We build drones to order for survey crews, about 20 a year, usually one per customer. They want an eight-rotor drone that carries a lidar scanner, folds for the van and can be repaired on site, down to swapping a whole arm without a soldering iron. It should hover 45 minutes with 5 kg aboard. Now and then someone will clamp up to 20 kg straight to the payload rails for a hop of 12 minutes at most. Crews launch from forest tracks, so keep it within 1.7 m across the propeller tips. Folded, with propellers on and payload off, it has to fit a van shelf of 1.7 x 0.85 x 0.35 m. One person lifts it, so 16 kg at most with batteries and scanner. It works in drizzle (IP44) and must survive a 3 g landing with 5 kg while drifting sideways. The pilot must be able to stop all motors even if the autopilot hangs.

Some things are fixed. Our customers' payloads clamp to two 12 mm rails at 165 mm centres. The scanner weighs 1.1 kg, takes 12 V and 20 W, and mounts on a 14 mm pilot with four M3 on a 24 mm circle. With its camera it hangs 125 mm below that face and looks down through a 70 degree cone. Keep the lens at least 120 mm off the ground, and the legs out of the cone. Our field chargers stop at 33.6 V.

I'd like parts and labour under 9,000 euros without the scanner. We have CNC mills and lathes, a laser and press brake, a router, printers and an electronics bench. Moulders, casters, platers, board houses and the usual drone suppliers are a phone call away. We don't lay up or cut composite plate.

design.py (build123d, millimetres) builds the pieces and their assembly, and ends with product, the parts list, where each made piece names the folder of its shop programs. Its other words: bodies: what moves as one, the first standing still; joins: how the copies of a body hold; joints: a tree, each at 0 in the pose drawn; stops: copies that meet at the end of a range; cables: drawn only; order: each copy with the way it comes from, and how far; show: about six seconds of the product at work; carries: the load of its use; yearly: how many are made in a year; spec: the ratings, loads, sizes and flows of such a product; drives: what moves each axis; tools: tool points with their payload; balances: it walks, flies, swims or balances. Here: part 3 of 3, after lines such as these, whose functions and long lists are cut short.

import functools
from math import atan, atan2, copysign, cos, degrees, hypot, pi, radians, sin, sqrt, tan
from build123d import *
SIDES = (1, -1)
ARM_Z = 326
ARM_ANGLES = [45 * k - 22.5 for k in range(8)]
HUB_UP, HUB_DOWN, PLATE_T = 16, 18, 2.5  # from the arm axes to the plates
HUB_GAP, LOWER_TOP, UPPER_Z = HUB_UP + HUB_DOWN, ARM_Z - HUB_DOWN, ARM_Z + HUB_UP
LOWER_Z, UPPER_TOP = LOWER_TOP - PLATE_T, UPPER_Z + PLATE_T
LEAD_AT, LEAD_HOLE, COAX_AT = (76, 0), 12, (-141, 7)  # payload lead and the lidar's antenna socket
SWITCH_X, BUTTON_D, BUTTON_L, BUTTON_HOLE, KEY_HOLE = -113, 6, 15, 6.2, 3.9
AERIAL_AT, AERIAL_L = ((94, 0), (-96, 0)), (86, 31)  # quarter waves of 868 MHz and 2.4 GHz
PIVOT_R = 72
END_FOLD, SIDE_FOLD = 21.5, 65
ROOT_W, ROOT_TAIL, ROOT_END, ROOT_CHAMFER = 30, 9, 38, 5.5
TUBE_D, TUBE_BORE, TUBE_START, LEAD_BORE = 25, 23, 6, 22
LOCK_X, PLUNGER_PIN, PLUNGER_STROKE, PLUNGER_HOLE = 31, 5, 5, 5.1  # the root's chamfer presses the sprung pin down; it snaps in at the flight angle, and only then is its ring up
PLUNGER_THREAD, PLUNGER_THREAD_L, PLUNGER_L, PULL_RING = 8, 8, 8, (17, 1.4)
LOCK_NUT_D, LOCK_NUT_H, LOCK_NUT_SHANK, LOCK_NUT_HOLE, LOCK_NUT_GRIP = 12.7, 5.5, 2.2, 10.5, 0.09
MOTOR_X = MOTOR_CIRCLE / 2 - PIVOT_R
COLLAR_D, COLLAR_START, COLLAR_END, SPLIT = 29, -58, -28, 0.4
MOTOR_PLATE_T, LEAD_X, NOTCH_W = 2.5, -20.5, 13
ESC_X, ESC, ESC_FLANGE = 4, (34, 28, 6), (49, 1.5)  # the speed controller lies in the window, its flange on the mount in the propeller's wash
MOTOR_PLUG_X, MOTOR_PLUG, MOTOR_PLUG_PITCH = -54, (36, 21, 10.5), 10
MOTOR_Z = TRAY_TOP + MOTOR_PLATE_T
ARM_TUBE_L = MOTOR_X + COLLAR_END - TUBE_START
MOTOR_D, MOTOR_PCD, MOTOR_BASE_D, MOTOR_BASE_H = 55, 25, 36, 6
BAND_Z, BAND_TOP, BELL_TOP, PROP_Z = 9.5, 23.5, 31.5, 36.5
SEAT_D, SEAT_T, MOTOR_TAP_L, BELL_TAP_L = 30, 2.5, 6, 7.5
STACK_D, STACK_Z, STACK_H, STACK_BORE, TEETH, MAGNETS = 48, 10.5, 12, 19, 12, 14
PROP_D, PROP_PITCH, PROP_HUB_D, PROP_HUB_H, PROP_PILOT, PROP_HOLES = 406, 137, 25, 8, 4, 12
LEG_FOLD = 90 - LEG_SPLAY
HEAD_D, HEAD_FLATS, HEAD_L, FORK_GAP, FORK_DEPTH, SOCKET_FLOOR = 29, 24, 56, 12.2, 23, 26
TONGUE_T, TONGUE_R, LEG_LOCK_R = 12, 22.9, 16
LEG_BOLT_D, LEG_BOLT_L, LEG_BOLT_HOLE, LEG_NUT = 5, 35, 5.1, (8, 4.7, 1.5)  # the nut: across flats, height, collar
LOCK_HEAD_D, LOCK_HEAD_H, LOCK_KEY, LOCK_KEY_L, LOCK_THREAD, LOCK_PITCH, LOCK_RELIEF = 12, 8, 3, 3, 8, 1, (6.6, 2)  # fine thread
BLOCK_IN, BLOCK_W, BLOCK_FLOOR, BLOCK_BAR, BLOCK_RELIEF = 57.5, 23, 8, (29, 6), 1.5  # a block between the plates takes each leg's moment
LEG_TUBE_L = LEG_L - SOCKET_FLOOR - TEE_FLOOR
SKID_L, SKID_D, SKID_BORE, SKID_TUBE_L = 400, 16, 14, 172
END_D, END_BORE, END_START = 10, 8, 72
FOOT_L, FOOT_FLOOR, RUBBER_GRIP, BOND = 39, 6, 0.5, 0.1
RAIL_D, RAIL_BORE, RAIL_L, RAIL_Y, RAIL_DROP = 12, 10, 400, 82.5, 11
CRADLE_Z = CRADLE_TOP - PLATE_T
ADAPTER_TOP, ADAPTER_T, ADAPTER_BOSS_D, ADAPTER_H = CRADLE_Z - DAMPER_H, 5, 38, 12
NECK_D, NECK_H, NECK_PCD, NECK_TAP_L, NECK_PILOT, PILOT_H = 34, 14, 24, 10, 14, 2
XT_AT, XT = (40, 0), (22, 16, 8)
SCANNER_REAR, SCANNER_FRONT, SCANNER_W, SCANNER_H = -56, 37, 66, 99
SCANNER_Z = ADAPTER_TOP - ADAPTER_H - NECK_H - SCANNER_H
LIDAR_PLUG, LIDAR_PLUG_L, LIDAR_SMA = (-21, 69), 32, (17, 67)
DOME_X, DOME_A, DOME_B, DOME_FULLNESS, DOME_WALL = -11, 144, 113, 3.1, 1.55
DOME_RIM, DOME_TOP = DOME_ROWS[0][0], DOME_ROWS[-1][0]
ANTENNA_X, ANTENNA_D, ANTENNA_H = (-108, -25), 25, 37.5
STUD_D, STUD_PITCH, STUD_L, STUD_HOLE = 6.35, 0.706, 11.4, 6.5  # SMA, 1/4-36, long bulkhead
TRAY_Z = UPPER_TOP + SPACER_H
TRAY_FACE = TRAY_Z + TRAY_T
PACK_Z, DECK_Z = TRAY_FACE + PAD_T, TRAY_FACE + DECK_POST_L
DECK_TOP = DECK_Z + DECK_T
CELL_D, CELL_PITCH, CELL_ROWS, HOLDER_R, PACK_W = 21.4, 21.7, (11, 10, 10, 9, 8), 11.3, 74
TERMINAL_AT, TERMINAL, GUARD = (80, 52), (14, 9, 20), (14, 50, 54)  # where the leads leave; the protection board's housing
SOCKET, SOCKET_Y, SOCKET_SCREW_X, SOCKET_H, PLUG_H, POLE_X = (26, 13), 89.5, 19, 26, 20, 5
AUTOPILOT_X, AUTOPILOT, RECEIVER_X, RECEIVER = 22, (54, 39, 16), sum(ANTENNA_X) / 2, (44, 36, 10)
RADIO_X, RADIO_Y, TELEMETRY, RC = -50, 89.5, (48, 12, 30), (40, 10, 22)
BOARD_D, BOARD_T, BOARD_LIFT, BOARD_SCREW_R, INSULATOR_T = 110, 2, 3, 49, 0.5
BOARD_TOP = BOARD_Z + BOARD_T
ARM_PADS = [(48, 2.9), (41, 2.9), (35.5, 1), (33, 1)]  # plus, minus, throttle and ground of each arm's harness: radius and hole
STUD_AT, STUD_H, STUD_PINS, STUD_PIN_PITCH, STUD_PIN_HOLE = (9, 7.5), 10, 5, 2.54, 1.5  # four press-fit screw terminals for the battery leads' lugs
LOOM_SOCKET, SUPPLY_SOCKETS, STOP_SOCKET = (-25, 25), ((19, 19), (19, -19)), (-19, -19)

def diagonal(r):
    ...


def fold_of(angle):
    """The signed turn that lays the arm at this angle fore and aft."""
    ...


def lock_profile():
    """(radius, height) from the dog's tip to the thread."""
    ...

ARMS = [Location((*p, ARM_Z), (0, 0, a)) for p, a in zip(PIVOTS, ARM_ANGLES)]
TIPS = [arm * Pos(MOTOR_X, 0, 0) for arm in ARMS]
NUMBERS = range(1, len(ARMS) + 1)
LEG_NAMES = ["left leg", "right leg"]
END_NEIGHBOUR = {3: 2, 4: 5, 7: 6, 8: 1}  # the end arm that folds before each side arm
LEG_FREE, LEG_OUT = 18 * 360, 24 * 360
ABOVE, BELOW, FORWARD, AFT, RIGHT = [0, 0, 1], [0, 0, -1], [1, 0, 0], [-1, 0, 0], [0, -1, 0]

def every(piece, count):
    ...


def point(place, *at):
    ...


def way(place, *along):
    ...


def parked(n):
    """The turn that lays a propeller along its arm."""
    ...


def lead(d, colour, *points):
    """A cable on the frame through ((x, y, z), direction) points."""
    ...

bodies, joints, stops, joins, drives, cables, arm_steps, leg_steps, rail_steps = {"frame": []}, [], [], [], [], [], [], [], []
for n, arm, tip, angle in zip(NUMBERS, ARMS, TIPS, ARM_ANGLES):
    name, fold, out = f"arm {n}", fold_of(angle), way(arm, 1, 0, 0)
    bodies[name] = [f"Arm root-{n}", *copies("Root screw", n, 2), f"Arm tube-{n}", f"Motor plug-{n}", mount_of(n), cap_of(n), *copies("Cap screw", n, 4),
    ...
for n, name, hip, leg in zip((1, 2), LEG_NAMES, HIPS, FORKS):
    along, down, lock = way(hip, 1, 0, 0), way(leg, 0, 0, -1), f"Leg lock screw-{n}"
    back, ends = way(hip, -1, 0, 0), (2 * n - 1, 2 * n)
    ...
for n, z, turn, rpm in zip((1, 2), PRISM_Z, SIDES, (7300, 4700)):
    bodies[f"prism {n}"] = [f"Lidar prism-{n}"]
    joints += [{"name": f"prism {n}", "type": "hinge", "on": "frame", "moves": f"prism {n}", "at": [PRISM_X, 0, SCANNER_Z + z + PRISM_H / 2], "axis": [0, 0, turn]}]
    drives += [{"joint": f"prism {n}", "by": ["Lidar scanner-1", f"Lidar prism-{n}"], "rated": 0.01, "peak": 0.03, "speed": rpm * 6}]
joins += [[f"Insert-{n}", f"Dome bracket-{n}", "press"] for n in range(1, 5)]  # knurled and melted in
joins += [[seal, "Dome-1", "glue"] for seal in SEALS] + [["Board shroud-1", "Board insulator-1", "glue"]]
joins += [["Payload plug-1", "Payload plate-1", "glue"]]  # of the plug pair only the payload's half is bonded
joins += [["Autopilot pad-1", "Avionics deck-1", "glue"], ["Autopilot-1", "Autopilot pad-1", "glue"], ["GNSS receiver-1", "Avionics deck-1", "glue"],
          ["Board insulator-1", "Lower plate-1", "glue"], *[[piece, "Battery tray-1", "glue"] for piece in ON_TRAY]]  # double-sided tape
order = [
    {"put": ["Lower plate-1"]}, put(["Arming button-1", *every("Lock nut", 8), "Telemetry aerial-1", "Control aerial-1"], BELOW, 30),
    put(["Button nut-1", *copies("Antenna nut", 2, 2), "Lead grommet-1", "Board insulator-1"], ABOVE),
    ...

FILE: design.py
# Supply rails
#   33.6 V (28.8 nominal), 85 A in hover with 5 kg, 225 A with 20 kg, 440 A for seconds: two protected packs -> 6 AWG leads -> anti-spark plugs with Hall sensors -> lugs on the power board
#     -> a 12 AWG harness and a plug in each arm -> speed controllers 1 to 8 (60 A, 80 A peak) -> three 14 AWG leads each -> motors 1 to 8 (19 A hover, 55 A peak; no brake, no encoder)
#     This rail has no fuse on the aircraft, since a blown one would drop it; each converter has its own, and bears the 58 V at which the surge diode clamps.
#   5 V A and 5 V B, 2 A each: converters U1 and U2 on the power board -> a supply lead on each side -> autopilot -> GNSS receiver, telemetry radio, control receiver, Hall sensors
#   12 V, 2 A: converter U3 behind its fuse -> payload lead and plug -> lidar, with its prism motors and camera
# Signals
#   autopilot -> signal loom -> gate U4 on the power board -> arm harnesses -> controllers; the loom also carries CAN to the payload lead, and the arming button's state
#   both antennas -> coax -> GNSS receiver, which takes the heading from them (the compass lies on the cells and is not used) -> its splitter -> coax, adapter, coax -> lidar
#   aerials under the lower plate -> coax -> telemetry radio and control receiver
# Stop: gate U4 passes the throttles only while the arming button is latched in and the control receiver's stop line is low. Either cuts all eight drives without the autopilot;
#   the packs are plugged in and the dome is fitted with the button out. Pulling both battery plugs isolates the aircraft.
MAIN_D, HARNESS_D, PHASE_D, SIGNAL_D, COAX_D, LEAD_PITCH, COPPER = 8, 4.4, 3.4, 2, 1.8, 3.6, "#b8744a"
LANE_Y, LANE_Z, MAIN_Z = PACK_W + 5.5, UPPER_Z - 9.5, LOWER_TOP + BLOCK_FLOOR + MAIN_D  # thin leads rise between the deck posts, and lie over the main leads in the leg blocks
LOOM_X, SUPPLY_X, AERIAL_LEAD_X, HALL_X, RADIO_LEAD_X = -2.5, 3, -7, 7, -7.5
CROSS_Y, CROSS_Z, CROSS_RISE, LANE_LIFT = -50, MAIN_Z + 0.5, MAIN_D / 2 + 0.2, 1.5  # where the right main leads cross; the thin leads lie higher on that side


def on_arm(n, d, colour, route, start=()):
    """A cable in an arm's coordinates; start lies on the frame."""
    arm = ARMS[n - 1]
    return {"d": d, "finish": f"{colour} rubber",
            "through": [[body, point(arm, *at), way(arm, *along)] for body, points in (("frame", start), (f"arm {n}", route)) for at, along in points]}


def through_block(s, x):
    """From over the power board, out through a leg block and up through plate and tray."""
    z = LANE_Z + LANE_LIFT * (s < 0)
    return [((x, s * 46, z + 1), (0, s, 0)), ((x, s * 66, z), (0, s, 0)), ((x, s * LANE_Y, TRAY_Z), ABOVE)]


def socket_to_board(s, pole):
    """A main lead from its socket, down and in through the leg block. Plus lies forward on the left socket and aft on the right one."""
    x, y = s * pole * POLE_X, s * SOCKET_Y
    if s > 0:
        return [((x, y, TRAY_FACE), (-pole * 0.1, -0.1, -1)), ((pole * 4.4, y - 24, MAIN_Z), RIGHT), ((x, 44, MAIN_Z), RIGHT)]
    return [((x, y, TRAY_FACE), (0, 0.15 + pole * 0.05, -1)), ((-pole * 3.5, CROSS_Y - 14, CROSS_Z + pole * 3), (pole * 0.15, 1, 0)), ((0, CROSS_Y, CROSS_Z + pole * CROSS_RISE), (pole * 0.3, 1, 0))]


def to_autopilot(s, x):
    """Up beside the pack, and over it between the deck's fingers."""
    return [((x, s * LANE_Y, DECK_Z - 6), ABOVE), ((x, s * 66, DECK_TOP + 5), (0, -s, 0)), ((x + 9, s * AUTOPILOT[1] / 2, DECK_TOP + 9), (0, -s, 0))]


for n, angle in zip(NUMBERS, ARM_ANGLES):
    side, board = -copysign(6.5, fold_of(angle)), BOARD_TOP - ARM_Z  # the harness passes the pin on the outside of the fold
    inner, outer = (MOTOR_X + MOTOR_PLUG_X + s * MOTOR_PLUG[0] / 2 for s in (-1, 1))
    face, pole = MOTOR_X + ESC_X - ESC[0] / 2, MOTOR_PLUG_PITCH / 2
    for d, colour, (r, _), level, (y, z), pad in ((HARNESS_D, "red", ARM_PADS[0], -3.7, (1, 0), 9), (HARNESS_D, "black", ARM_PADS[1], 0.8, (-1, 0), -9), (SIGNAL_D, "white", ARM_PADS[2], 4.1, (0, 1), 0)):
        slack = [((ROOT_END + 40 + 31 * j, 2.4 * y, 7 * (-1) ** j + 2.4 * z), FORWARD) for j in range(11)]  # waves in the tube pay out for the fold and for unplugging
        cables += [
            on_arm(n, d, colour, [((0, side, level), FORWARD), ((ROOT_END, 2.4 * y, level), FORWARD), *slack, ((inner, pole * y, 3.5 * z), FORWARD)],
                   [((r - PIVOT_R, 0, board), (0.7, 0, 1)), ((-12, side * 0.5, level), (1, side / 20, 0.1))]),
            on_arm(n, d, colour, [((outer, pole * y, -3.5 * z), (1, -0.3 * y, 0)), ((face, pad, SPLIT + ESC[2] / 2 - 3.8 * z), (1, 0.6 * y, 0.3))])]
    for k, colour in zip((-1, 0, 1), ("black", "red", "blue")):
        y = k * LEAD_PITCH
        cables.append(on_arm(n, PHASE_D, colour, [((face, y, SPLIT + 2), (-1, 0, 0.5)), ((MOTOR_X + LEAD_X, y, MOTOR_Z - 1), ABOVE), ((MOTOR_X + LEAD_X, y, MOTOR_Z + STACK_Z - 2.5), ABOVE)]))

for s, supply, radio in zip(SIDES, SUPPLY_SOCKETS, (TELEMETRY, RC)):
    block, radio_face = (DOME_X + s * (TERMINAL_AT[0] - TERMINAL[0] / 2), s * (PACK_W + TERMINAL[1] / 2), PACK_Z + TERMINAL_AT[1]), RADIO_X + radio[0] / 2
    for pole, colour in zip(SIDES, ("red", "black")):
        x, y, top = s * pole * POLE_X, s * SOCKET_Y, TRAY_FACE + SOCKET_H + PLUG_H
        cables += [  # plus is the lower lead of each pack
            lead(MAIN_D, colour, ((x, y, top), (s * 0.1, 0, 1)), ((s * 31, y - s * 2, top + 27 - 5 * pole), (s, -s * 0.15, 0)), ((block[0], block[1], block[2] - 5.5 * pole), (s, -s * 0.25, -1))),
            lead(MAIN_D, colour, *socket_to_board(s, pole), ((pole * STUD_AT[0], s * STUD_AT[1], BOARD_TOP + STUD_H + 3), (0, -s, 0)))]
    cables += [
        lead(SIGNAL_D, "red", ((*supply, BOARD_TOP), ABOVE), ((11, s * 26, LANE_Z + 1), (-1, s, 0)), *through_block(s, SUPPLY_X), *to_autopilot(s, SUPPLY_X)),
        lead(1.6, "grey", ((HALL_X, s * (SOCKET_Y - SOCKET[1] / 2), TRAY_FACE + 16), (0, -s, 1)), ((HALL_X, s * LANE_Y, TRAY_FACE + 30), ABOVE), *to_autopilot(s, HALL_X)),
        lead(SIGNAL_D, "black", ((radio_face, s * (RADIO_Y - 1), TRAY_FACE + 19), (1, -s * 0.3, 0)), ((-14, s * 82.5, TRAY_FACE + 22), (1, -s * 0.7, 0.7)),
             ((RADIO_LEAD_X, s * LANE_Y, TRAY_FACE + 36), ABOVE), *to_autopilot(s, RADIO_LEAD_X)),
        lead(COAX_D, COPPER, ((*AERIAL_AT[s < 0], LOWER_Z + STUD_L), ABOVE), ((s * 86, 0, ARM_Z - 1), (-s, 0, 0.1)), ((s * 50, 0, LANE_Z + 2), (-s, 0, 0.2)),
             ((s * 9 - 4, s * 17, LANE_Z + 6), (-s, s, 0)), ((AERIAL_LEAD_X, s * 34, LANE_Z + 5), (0, s, -0.2)),
             *through_block(s, AERIAL_LEAD_X), ((-14, s * 82.5, TRAY_FACE + 10), (-1, s * 0.7, 0.3)), ((radio_face, s * (RADIO_Y - 1), TRAY_FACE + 11), (-1, s * 0.3, 0)))]

cables += [
    lead(4, "grey", ((*LOOM_SOCKET, BOARD_TOP), ABOVE), ((-11, 28, LANE_Z + 1), (1, 0.7, 0.1)), *through_block(1, LOOM_X), *to_autopilot(1, LOOM_X)),
    lead(SIGNAL_D, "yellow", ((*STOP_SOCKET, BOARD_TOP), ABOVE), ((-11, -26, LANE_Z + 1), (1, -1, 0)), *through_block(-1, LOOM_X), ((-14, -82.5, TRAY_FACE + 15), (-1, -0.6, 0.1)),
         ((RADIO_X + RC[0] / 2, 1 - RADIO_Y, TRAY_FACE + 15), (-1, -0.3, 0))),  # the stop line
    lead(2.5, "grey", ((RECEIVER_X + RECEIVER[0] / 2, -14.5, DECK_TOP + 7), FORWARD), ((ANTENNA_X[1], -15.5, DECK_TOP + 8), FORWARD), ((AUTOPILOT_X - AUTOPILOT[0] / 2, -14, DECK_TOP + 10), FORWARD)),
    *[lead(COAX_D, COPPER, ((x, 0, DOME_TOP - STUD_L), BELOW), ((x + s * 6, 0, DECK_TOP + 5), (s, 0, 0)), ((RECEIVER_X - s * RECEIVER[0] / 2, 0, DECK_TOP + 5), (s, 0, 0))) for x, s in zip(ANTENNA_X, SIDES)],
    lead(COAX_D, COPPER, ((RECEIVER_X - 14, RECEIVER[1] / 2, DECK_TOP + 5), (-0.3, 1, 0)), ((-98, 29, DECK_Z + 2), (-1, 0, -0.6)), ((-120, 22, 425), (-0.5, -0.2, -1)), ((-135, 11, 385), (-0.3, -0.2, -1)),
         ((*COAX_AT, UPPER_TOP + 9), BELOW)),
    lead(SIGNAL_D, "black", ((SWITCH_X, 0, LOWER_Z + BUTTON_L), ABOVE), ((SWITCH_X + 9, 2, LOWER_Z + BUTTON_L + 9), FORWARD), ((-75, 3, ARM_Z - 4), (1, 0, -0.4)), ((-BOARD_D / 2 + 2, 0, BOARD_TOP + 2), FORWARD)),
    lead(2.5, COPPER, ((*COAX_AT, UPPER_TOP - STUD_L), BELOW), ((-146, 8, 305), (-0.3, 0, -1)),
         ((-155, 10, 275), (-0.2, 0, -1)), ((-158, 10, 248), (0.15, 0, -1)), ((-138, 12, 221), (1, 0.1, -0.55)), ((-105, 15, 214), FORWARD), ((SCANNER_REAR - 8, LIDAR_SMA[0], SCANNER_Z + LIDAR_SMA[1]), FORWARD)),
    lead(4.5, "black", ((BOARD_D / 2 - 2, 0, BOARD_TOP + 3), FORWARD), ((LEAD_AT[0] - 14, 0, BOARD_TOP + 3), FORWARD), ((*LEAD_AT, LOWER_Z + PLATE_T / 2), (0.45, 0, -1)), ((77, 10, CRADLE_Z + 2), (-0.3, 0.8, -0.6)), ((56, 28, CRADLE_Z - 4), AFT),
         ((XT_AT[0], XT[0] / 2, CRADLE_Z - XT[2] / 2), RIGHT)),
    lead(4.5, "black", ((XT_AT[0], -XT[0] / 2, CRADLE_Z - XT[2] / 2), (0.2, -1, -1.1)), ((26, -34, 263), (-1, -0.3, 0)), ((-10, -32, 268), AFT), ((-52, -30, 259), (-1, 0, -0.3)), ((-92, -25, 251), (-1, 0.05, -0.3)),
         ((-104, -22, 236.5), BELOW), ((SCANNER_REAR - LIDAR_PLUG_L, LIDAR_PLUG[0], SCANNER_Z + LIDAR_PLUG[1]), FORWARD))]


MOTOR = "brushless outrunner motor 55 x 32, 380 rpm/V, 28.8 V, 25 A continuous, 35 A for 12 minutes, 55 A peak, 1500 W, N42SH magnets, laminated electrical steel stator"
PLUNGER = "sprung index plunger M8 with pull ring, hardened pin 5, stroke 5, 5 to 24 N"
LIDAR_NAME = "lidar scanner unit with prism motors, inertial sensor, mapping camera and lead, 12 V 20 W"
CARBON, BLACK, ORANGE, STEEL = "#26272b plastic", "#1e1f22 anodised aluminium", "#d9622b anodised aluminium", "stainless steel"
ALLOY = "aluminium 7075-T6"


def made(folder, material, finish, **more):
    return {"folder": folder, "material": material, "finish": finish, **more}


def bought(name, material, finish, grams, **more):
    return {"bought": name, "material": material, "finish": finish, "grams": grams, **more}


def standard(name, finish="blackened steel"):
    return {"bought": name, "finish": finish}


def carbon_tube(outer, bore, length):
    return bought(f"roll-wrapped carbon fibre tube {outer} x {bore}, {length:g} long", "carbon fibre", CARBON, round(pi / 4 * (outer ** 2 - bore ** 2) * length * 0.00155, 1))


def thread(d, pitch, start, end, male=False):
    return {"male": male, "d": d, "pitch": pitch, "from": list(start), "to": list(end)}


def stud(z0, z1, male=True):
    return thread(STUD_D, STUD_PITCH, (0, 0, z0), (0, 0, z1), male)


def tapped(d, places, z0, z1):
    return [thread(d, {3: 0.5, 4: 0.7}[d], (*p, z0), (*p, z1)) for p in places]


product = {
    "name": "Folding octocopter lidar survey drone",
    "yearly": 20,
    "pieces": {
        "Lower plate": made("lower_plate", ALLOY, BLACK),
        "Upper plate": made("upper_plate", ALLOY, BLACK),
        "Motor plate": made("motor_plate", ALLOY, BLACK),
        "Payload plate": made("payload_plate", ALLOY, BLACK),
        "Battery tray": made("battery_tray", "aluminium 5052-H32", BLACK),
        "Avionics deck": made("avionics_deck", ALLOY, BLACK),
        "Hub ring": made("hub_ring", ALLOY, BLACK),
        "Hub post": made("hub_post", ALLOY, BLACK),
        "Deck post": made("deck_post", ALLOY, BLACK),
        "Tray spacer": made("tray_spacer", ALLOY, "aluminium"),
        "Pivot pin": made("pivot_pin", "stainless steel 303", STEEL),
        "Leg lock screw": made("leg_lock_screw", "stainless steel 17-4PH H1025", STEEL, threads=[thread(LOCK_THREAD, LOCK_PITCH, (0, 0, -LOCK_RELIEF[1]), (0, 0, lock_profile()[-1][1]), True)]),
        "Arm root": made("arm_root", ALLOY, BLACK),
        "Motor mount": made("motor_mount", ALLOY, BLACK),
        "Front motor mount": made("motor_mount", ALLOY, ORANGE),
        "Mount cap": made("mount_cap", ALLOY, BLACK),
        "Front mount cap": made("mount_cap", ALLOY, ORANGE),
        "Propeller washer": made("propeller_washer", ALLOY, BLACK),
        "Leg block": made("leg_block", ALLOY, BLACK),
        "Leg bracket": made("leg_bracket", ALLOY, BLACK),
        "Leg head": made("leg_head", ALLOY, BLACK, threads=[thread(LOCK_THREAD, LOCK_PITCH, (HEAD_FLATS / 2, 0, -LEG_LOCK_R), (FORK_GAP / 2, 0, -LEG_LOCK_R))]),
        "T-fitting": made("t_fitting", ALLOY, BLACK),
        "Skid collar": made("skid_collar", ALLOY, "#1f6fb0 anodised aluminium"),
        "Foot cap": made("foot_cap", "rubber EPDM", "#2c2c2e rubber"),
        "Rail hanger": made("rail_hanger", ALLOY, BLACK),
        "Rail clamp": made("rail_clamp", ALLOY, BLACK),
        "Rail collar": made("rail_collar", ALLOY, BLACK),
        "Damper sleeve": made("damper_sleeve", ALLOY, "aluminium"),
        "Payload adapter": made("payload_adapter", ALLOY, BLACK),
        "Power board": made("power_board", "FR4", "green plastic"),
        "Board insulator": made("board_insulator", "PET", "black plastic"),
        "Board shroud": made("board_shroud", "PA12", "#202124 plastic"),
        "Grip pad": made("grip_pad", "foam", "black rubber"),
        "Autopilot pad": made("autopilot_pad", "foam", "grey rubber"),
        "Dome": made("dome", "ASA", "#eeeeec plastic"),
        "Dome bracket": made("dome_bracket", "PA12", "#d6d65a plastic"),
        "Antenna mast": made("antenna_mast", "PA12", "#202124 plastic"),
        "Arm tube": carbon_tube(TUBE_D, TUBE_BORE, ARM_TUBE_L),
        "Leg tube": carbon_tube(TUBE_D, TUBE_BORE, LEG_TUBE_L),
        "Skid tube": carbon_tube(SKID_D, SKID_BORE, SKID_TUBE_L),
        "Skid end tube": carbon_tube(END_D, END_BORE, SKID_L / 2 - FOOT_FLOOR - END_START),
        "Rail": carbon_tube(RAIL_D, RAIL_BORE, RAIL_L),
        "Motor base": bought(MOTOR, "aluminium", BLACK, 20, threads=tapped(3, diagonal(MOTOR_PCD / 2), 0, MOTOR_TAP_L)),
        "Motor stator": bought(MOTOR, "steel", "steel", 66),
        "Motor winding": bought(MOTOR, "copper", "copper", 40),
        "Motor bearing": bought(MOTOR, "steel", STEEL, 4),
        "Motor magnet ring": bought(MOTOR, "steel", "#232426 paint", 40),
        "Motor bell": bought(MOTOR, "aluminium", "aluminium", 18, threads=tapped(3, [(s * PROP_HOLES / 2, 0) for s in SIDES], PROP_Z, PROP_Z - BELL_TAP_L)),
        "Motor shaft": bought(MOTOR, "steel", STEEL, 8),
        "Propeller CCW": bought("carbon fibre propeller 16 x 5.4 in, anticlockwise", "carbon fibre", CARBON, 30),
        "Propeller CW": bought("carbon fibre propeller 16 x 5.4 in, clockwise", "carbon fibre", CARBON, 30),
        "Speed controller": bought("potted brushless speed controller with input capacitors on an aluminium flange, 5-12S, 60 A continuous, 80 A peak", "aluminium", BLACK, 22),
        "Motor plug": bought("keyed plug and socket XT90 with two signal pins, in a sealing sleeve, 45 A continuous, 90 A peak", "PA6", "black plastic", 15),
        "Battery pack": bought("Li-ion battery pack 8S6P of 48 cells 21700, 28.8 V 30 Ah, on a plastic foot, with protection board and thermistor", "steel", "#2f9a4c plastic", 3420),
        "Battery strap": bought("hook-and-loop battery strap 20 x 700", "fabric", "#e3c51e plastic", 11),
        "Battery socket": bought("anti-spark battery socket 180 A, 300 A peak, flange mount, with Hall current sensor, 6 AWG leads and M6 lugs", "PA6", "#e0a81e plastic", 28,
                                 threads=tapped(3, [(s * SOCKET_SCREW_X, 0) for s in SIDES], 0, 7)),
        "Battery plug": bought("anti-spark battery plug 180 A, 300 A peak, keyed", "PA6", "#e0a81e plastic", 18),
        "Autopilot": bought("open-source autopilot with inertial sensors and barometer, two supply inputs, 5 V 2.5 W", "ABS", "#e2701f plastic", 42),
        "GNSS receiver": bought("two-antenna RTK GNSS heading receiver with antenna splitter output, 5 V 1 W", "aluminium", "#3a3d42 paint", 26),
        "Telemetry radio": bought("telemetry radio 868 MHz with aerial socket, 5 V 4 W", "aluminium", "#2d4f8c paint", 24),
        "Control receiver": bought("radio-control receiver 2.4 GHz with aerial socket and a switch output, 5 V 0.5 W", "ABS", "black plastic", 10),
        "Antenna": bought("sealed helical GNSS antenna with long SMA bulkhead stud and base O-ring", "ABS", "#232426 plastic", 18, threads=[stud(0, -STUD_L)]),
        "Telemetry aerial": bought("quarter-wave whip aerial 868 MHz with bulkhead stud and coax lead", "TPE", "black plastic", 8, threads=[stud(0, STUD_L)]),
        "Control aerial": bought("quarter-wave stub aerial 2.4 GHz with bulkhead stud and coax lead", "TPE", "black plastic", 5, threads=[stud(0, STUD_L)]),
        "Coax adapter": bought("sealed SMA bulkhead adapter, socket to socket", "brass", "brass", 4, threads=[stud(0, -STUD_L)]),
        "Arming button": bought("sealed miniature latching push button M6, 30 V 0.1 A", "brass", "black plastic", 3, threads=[thread(BUTTON_D, 0.75, (0, 0, 0), (0, 0, -8), True)]),
        "Button nut": standard("ISO4035 M6x0.75", STEEL),
        "Lidar scanner": bought(LIDAR_NAME, "aluminium", "#c9ccce paint", 720, threads=tapped(3, diagonal(NECK_PCD / 2), SCANNER_H + NECK_H, SCANNER_H + NECK_H - NECK_TAP_L)),
        "Lidar prism": bought(LIDAR_NAME, "glass", "clear", 35),
        "Lidar window": bought(LIDAR_NAME, "glass", "#10262b plastic", 11),
        "Lidar camera": bought(LIDAR_NAME, "aluminium", "#c9ccce paint", 180),
        "Lidar lens": bought(LIDAR_NAME, "aluminium", "aluminium", 95),
        "Lidar lens glass": bought(LIDAR_NAME, "glass", "#0d1116 plastic", 9),
        "Lidar plug": bought(LIDAR_NAME, "brass", "#4a4744 paint", 12),
        "Payload plug": bought("XT60 plug and socket with signal pins, 30 A", "PA6", "#e09a1e plastic", 8),
        "Rail grommet": bought("rubber grommet 11.5 x 16 x 6", "rubber", "black rubber", 1.2),
        "Lead grommet": bought("rubber cable grommet 8 x 12 x 2.5", "rubber", "black rubber", 0.6),
        "Rear mast seal": bought("EPDM U-section edging for 1.5 sheet, 105 long", "rubber EPDM", "black rubber", 0.8),
        "Front mast seal": bought("EPDM U-section edging for 1.5 sheet, 86 long", "rubber EPDM", "black rubber", 0.6),
        "Battery grommet": bought("rubber cable grommet 19 x 18 for a 21 x 20 x 2.5 opening", "rubber", "black rubber", 0.6),
        "Lock ring": standard("ORING 6.5x1.8", "black rubber"),
        "Damper": bought("T-section silicone isolation bush 16 x 7.5, 15 N/mm", "silicone", "#5a5f66 rubber", 1.2),
        "Shim": bought("nylon shim washer 8.2 x 18 x 0.5", "PA6", "black plastic", 0.1),
        "Fold spring": bought("disc spring 18 x 8.2 x 0.8, 1.3 high, greased", "spring steel", "blackened steel", 1.3, flexible=True),
        "Board spacer": bought("aluminium spacer 3.2 x 6 x 3", "aluminium", "aluminium", 0.2),
        "Damper washer": bought("penny washer 4.3 x 16 x 1", "stainless steel", STEEL, 1.5),
        "Lock nut": bought("hardened stainless self-clinching nut M8 for 2.5 sheet", "stainless steel", STEEL, 3.5, threads=[thread(PLUNGER_THREAD, 1.25, (0, 0, -LOCK_NUT_H), (0, 0, LOCK_NUT_SHANK))]),
        "Lock plunger": bought(PLUNGER, "steel", "blackened steel", 4.5, threads=[thread(PLUNGER_THREAD, 1.25, (0, 0, 0), (0, 0, PLUNGER_THREAD_L), True)]),
        "Lock pin": bought(PLUNGER, "steel", "blackened steel", 3.5),
        "Thumb screw": bought("nylon thumb screw M3 x 8", "PA6", "#d6d65a plastic", 0.3, threads=[thread(3, 0.5, (0, 0, 0), (0, 0, -8), True)]),
        "Insert": standard("INSERT M3x5", "brass"),
        "Pivot washer": standard("ISO7089 M4", STEEL),
        "Leg nut": standard(f"ISO7040 M{LEG_BOLT_D}", STEEL),
        "Antenna nut": bought("SMA bulkhead nut 1/4-36, 8 across flats", "brass", "brass", 0.5, threads=[stud(0, 2.4, False)]),
        "Dome bracket screw": standard("TAPPING 2.9x9.5"),
        **{name: standard(f"ISO4762 M3x{length}", finish) for name, length, finish in (
            ("Root screw", 12, "blackened steel"), ("Cap screw", 12, STEEL), ("Plate screw", 10, STEEL), ("Motor screw", 8, STEEL), ("Outer bracket screw", 14, "blackened steel"),
            ("Inner bracket screw", 14, "blackened steel"), ("Pinch screw", 10, STEEL), ("Clamp screw", 20, STEEL), ("Payload plate screw", 10, STEEL), ("Neck screw", 20, STEEL))},
        **{name: standard(f"ISO7380 {size}", finish) for name, size, finish in (
            ("Post screw", "M3x8", "blackened steel"), ("Propeller screw", "M3x16", "blackened steel"), ("Mast screw", "M3x6", STEEL), ("Hanger screw", "M3x8", STEEL),
            ("Board screw", "M3x12", STEEL), ("Tray screw", "M3x8", STEEL), ("Deck screw", "M3x8", STEEL), ("Lower pivot screw", "M4x8", "blackened steel"),
            ("Controller screw", "M3x8", STEEL), ("Upper pivot screw", "M4x10", STEEL), ("Leg bolt", f"M{LEG_BOLT_D}x{LEG_BOLT_L} 12.9", "zinc flake steel"), ("Damper bolt", "M4x20", STEEL))},
    },
    "bodies": bodies,
    "joins": joins,
    "joints": joints,
    "stops": stops,
    "drives": drives,
    "tools": [{"on": "Payload adapter-1", "at": [0, 0, ADAPTER_TOP - ADAPTER_H], "payload_kg": 5}],
    "balances": True,
    "cables": cables,
    "order": order,
    "carries": [{"on": ["Payload adapter-1"], "newtons": 50}, {"on": every("Rail", 2), "newtons": 200}],
    "show": [
        {"move": {**{f"rotor {n}": 2160 + parked(n) for n in NUMBERS}, "prism 1": 2880, "prism 2": 1800}, "seconds": 3, "steady": True},
        {"move": {**{f"arm lock {n}": PLUNGER_STROKE for n in NUMBERS}, **{f"{name} lock": LEG_FREE for name in LEG_NAMES}}, "seconds": 0.5},
        {"move": {f"arm {n}": END_FOLD for n in END_NEIGHBOUR.values()}, "seconds": 0.8},
        {"move": {f"arm {n}": SIDE_FOLD for n in END_NEIGHBOUR}, "seconds": 1},
        {"move": {**{f"arm lock {n}": 0 for n in END_NEIGHBOUR}, **{name: LEG_FOLD for name in LEG_NAMES}}, "seconds": 1}],
    "spec": {
        "grams": 12600,
        "size": [None, None, 519],
        "volts": 33.6, "watts": 2300, "run_hours": 0.75,
        "ip": 44,  # the hub is open; the varnished power board lies in its shroud, and the controllers are potted
        "loads": [{"on": f"Motor plate-{n}", "newtons": 64, "way": ABOVE, "at": point(TIPS[n - 1], 0, 0, MOTOR_Z)} for n in (2, 3)]  # 6.5 kgf of thrust
                 + [{"on": "Lower plate-1", "newtons": 380, "way": BELOW}]  # beyond the weight, in a landing at 3 g with the rated payload
                 + [{"joint": "left leg", "newton_metres": 55}],  # the same landing, drifting sideways
    },
}
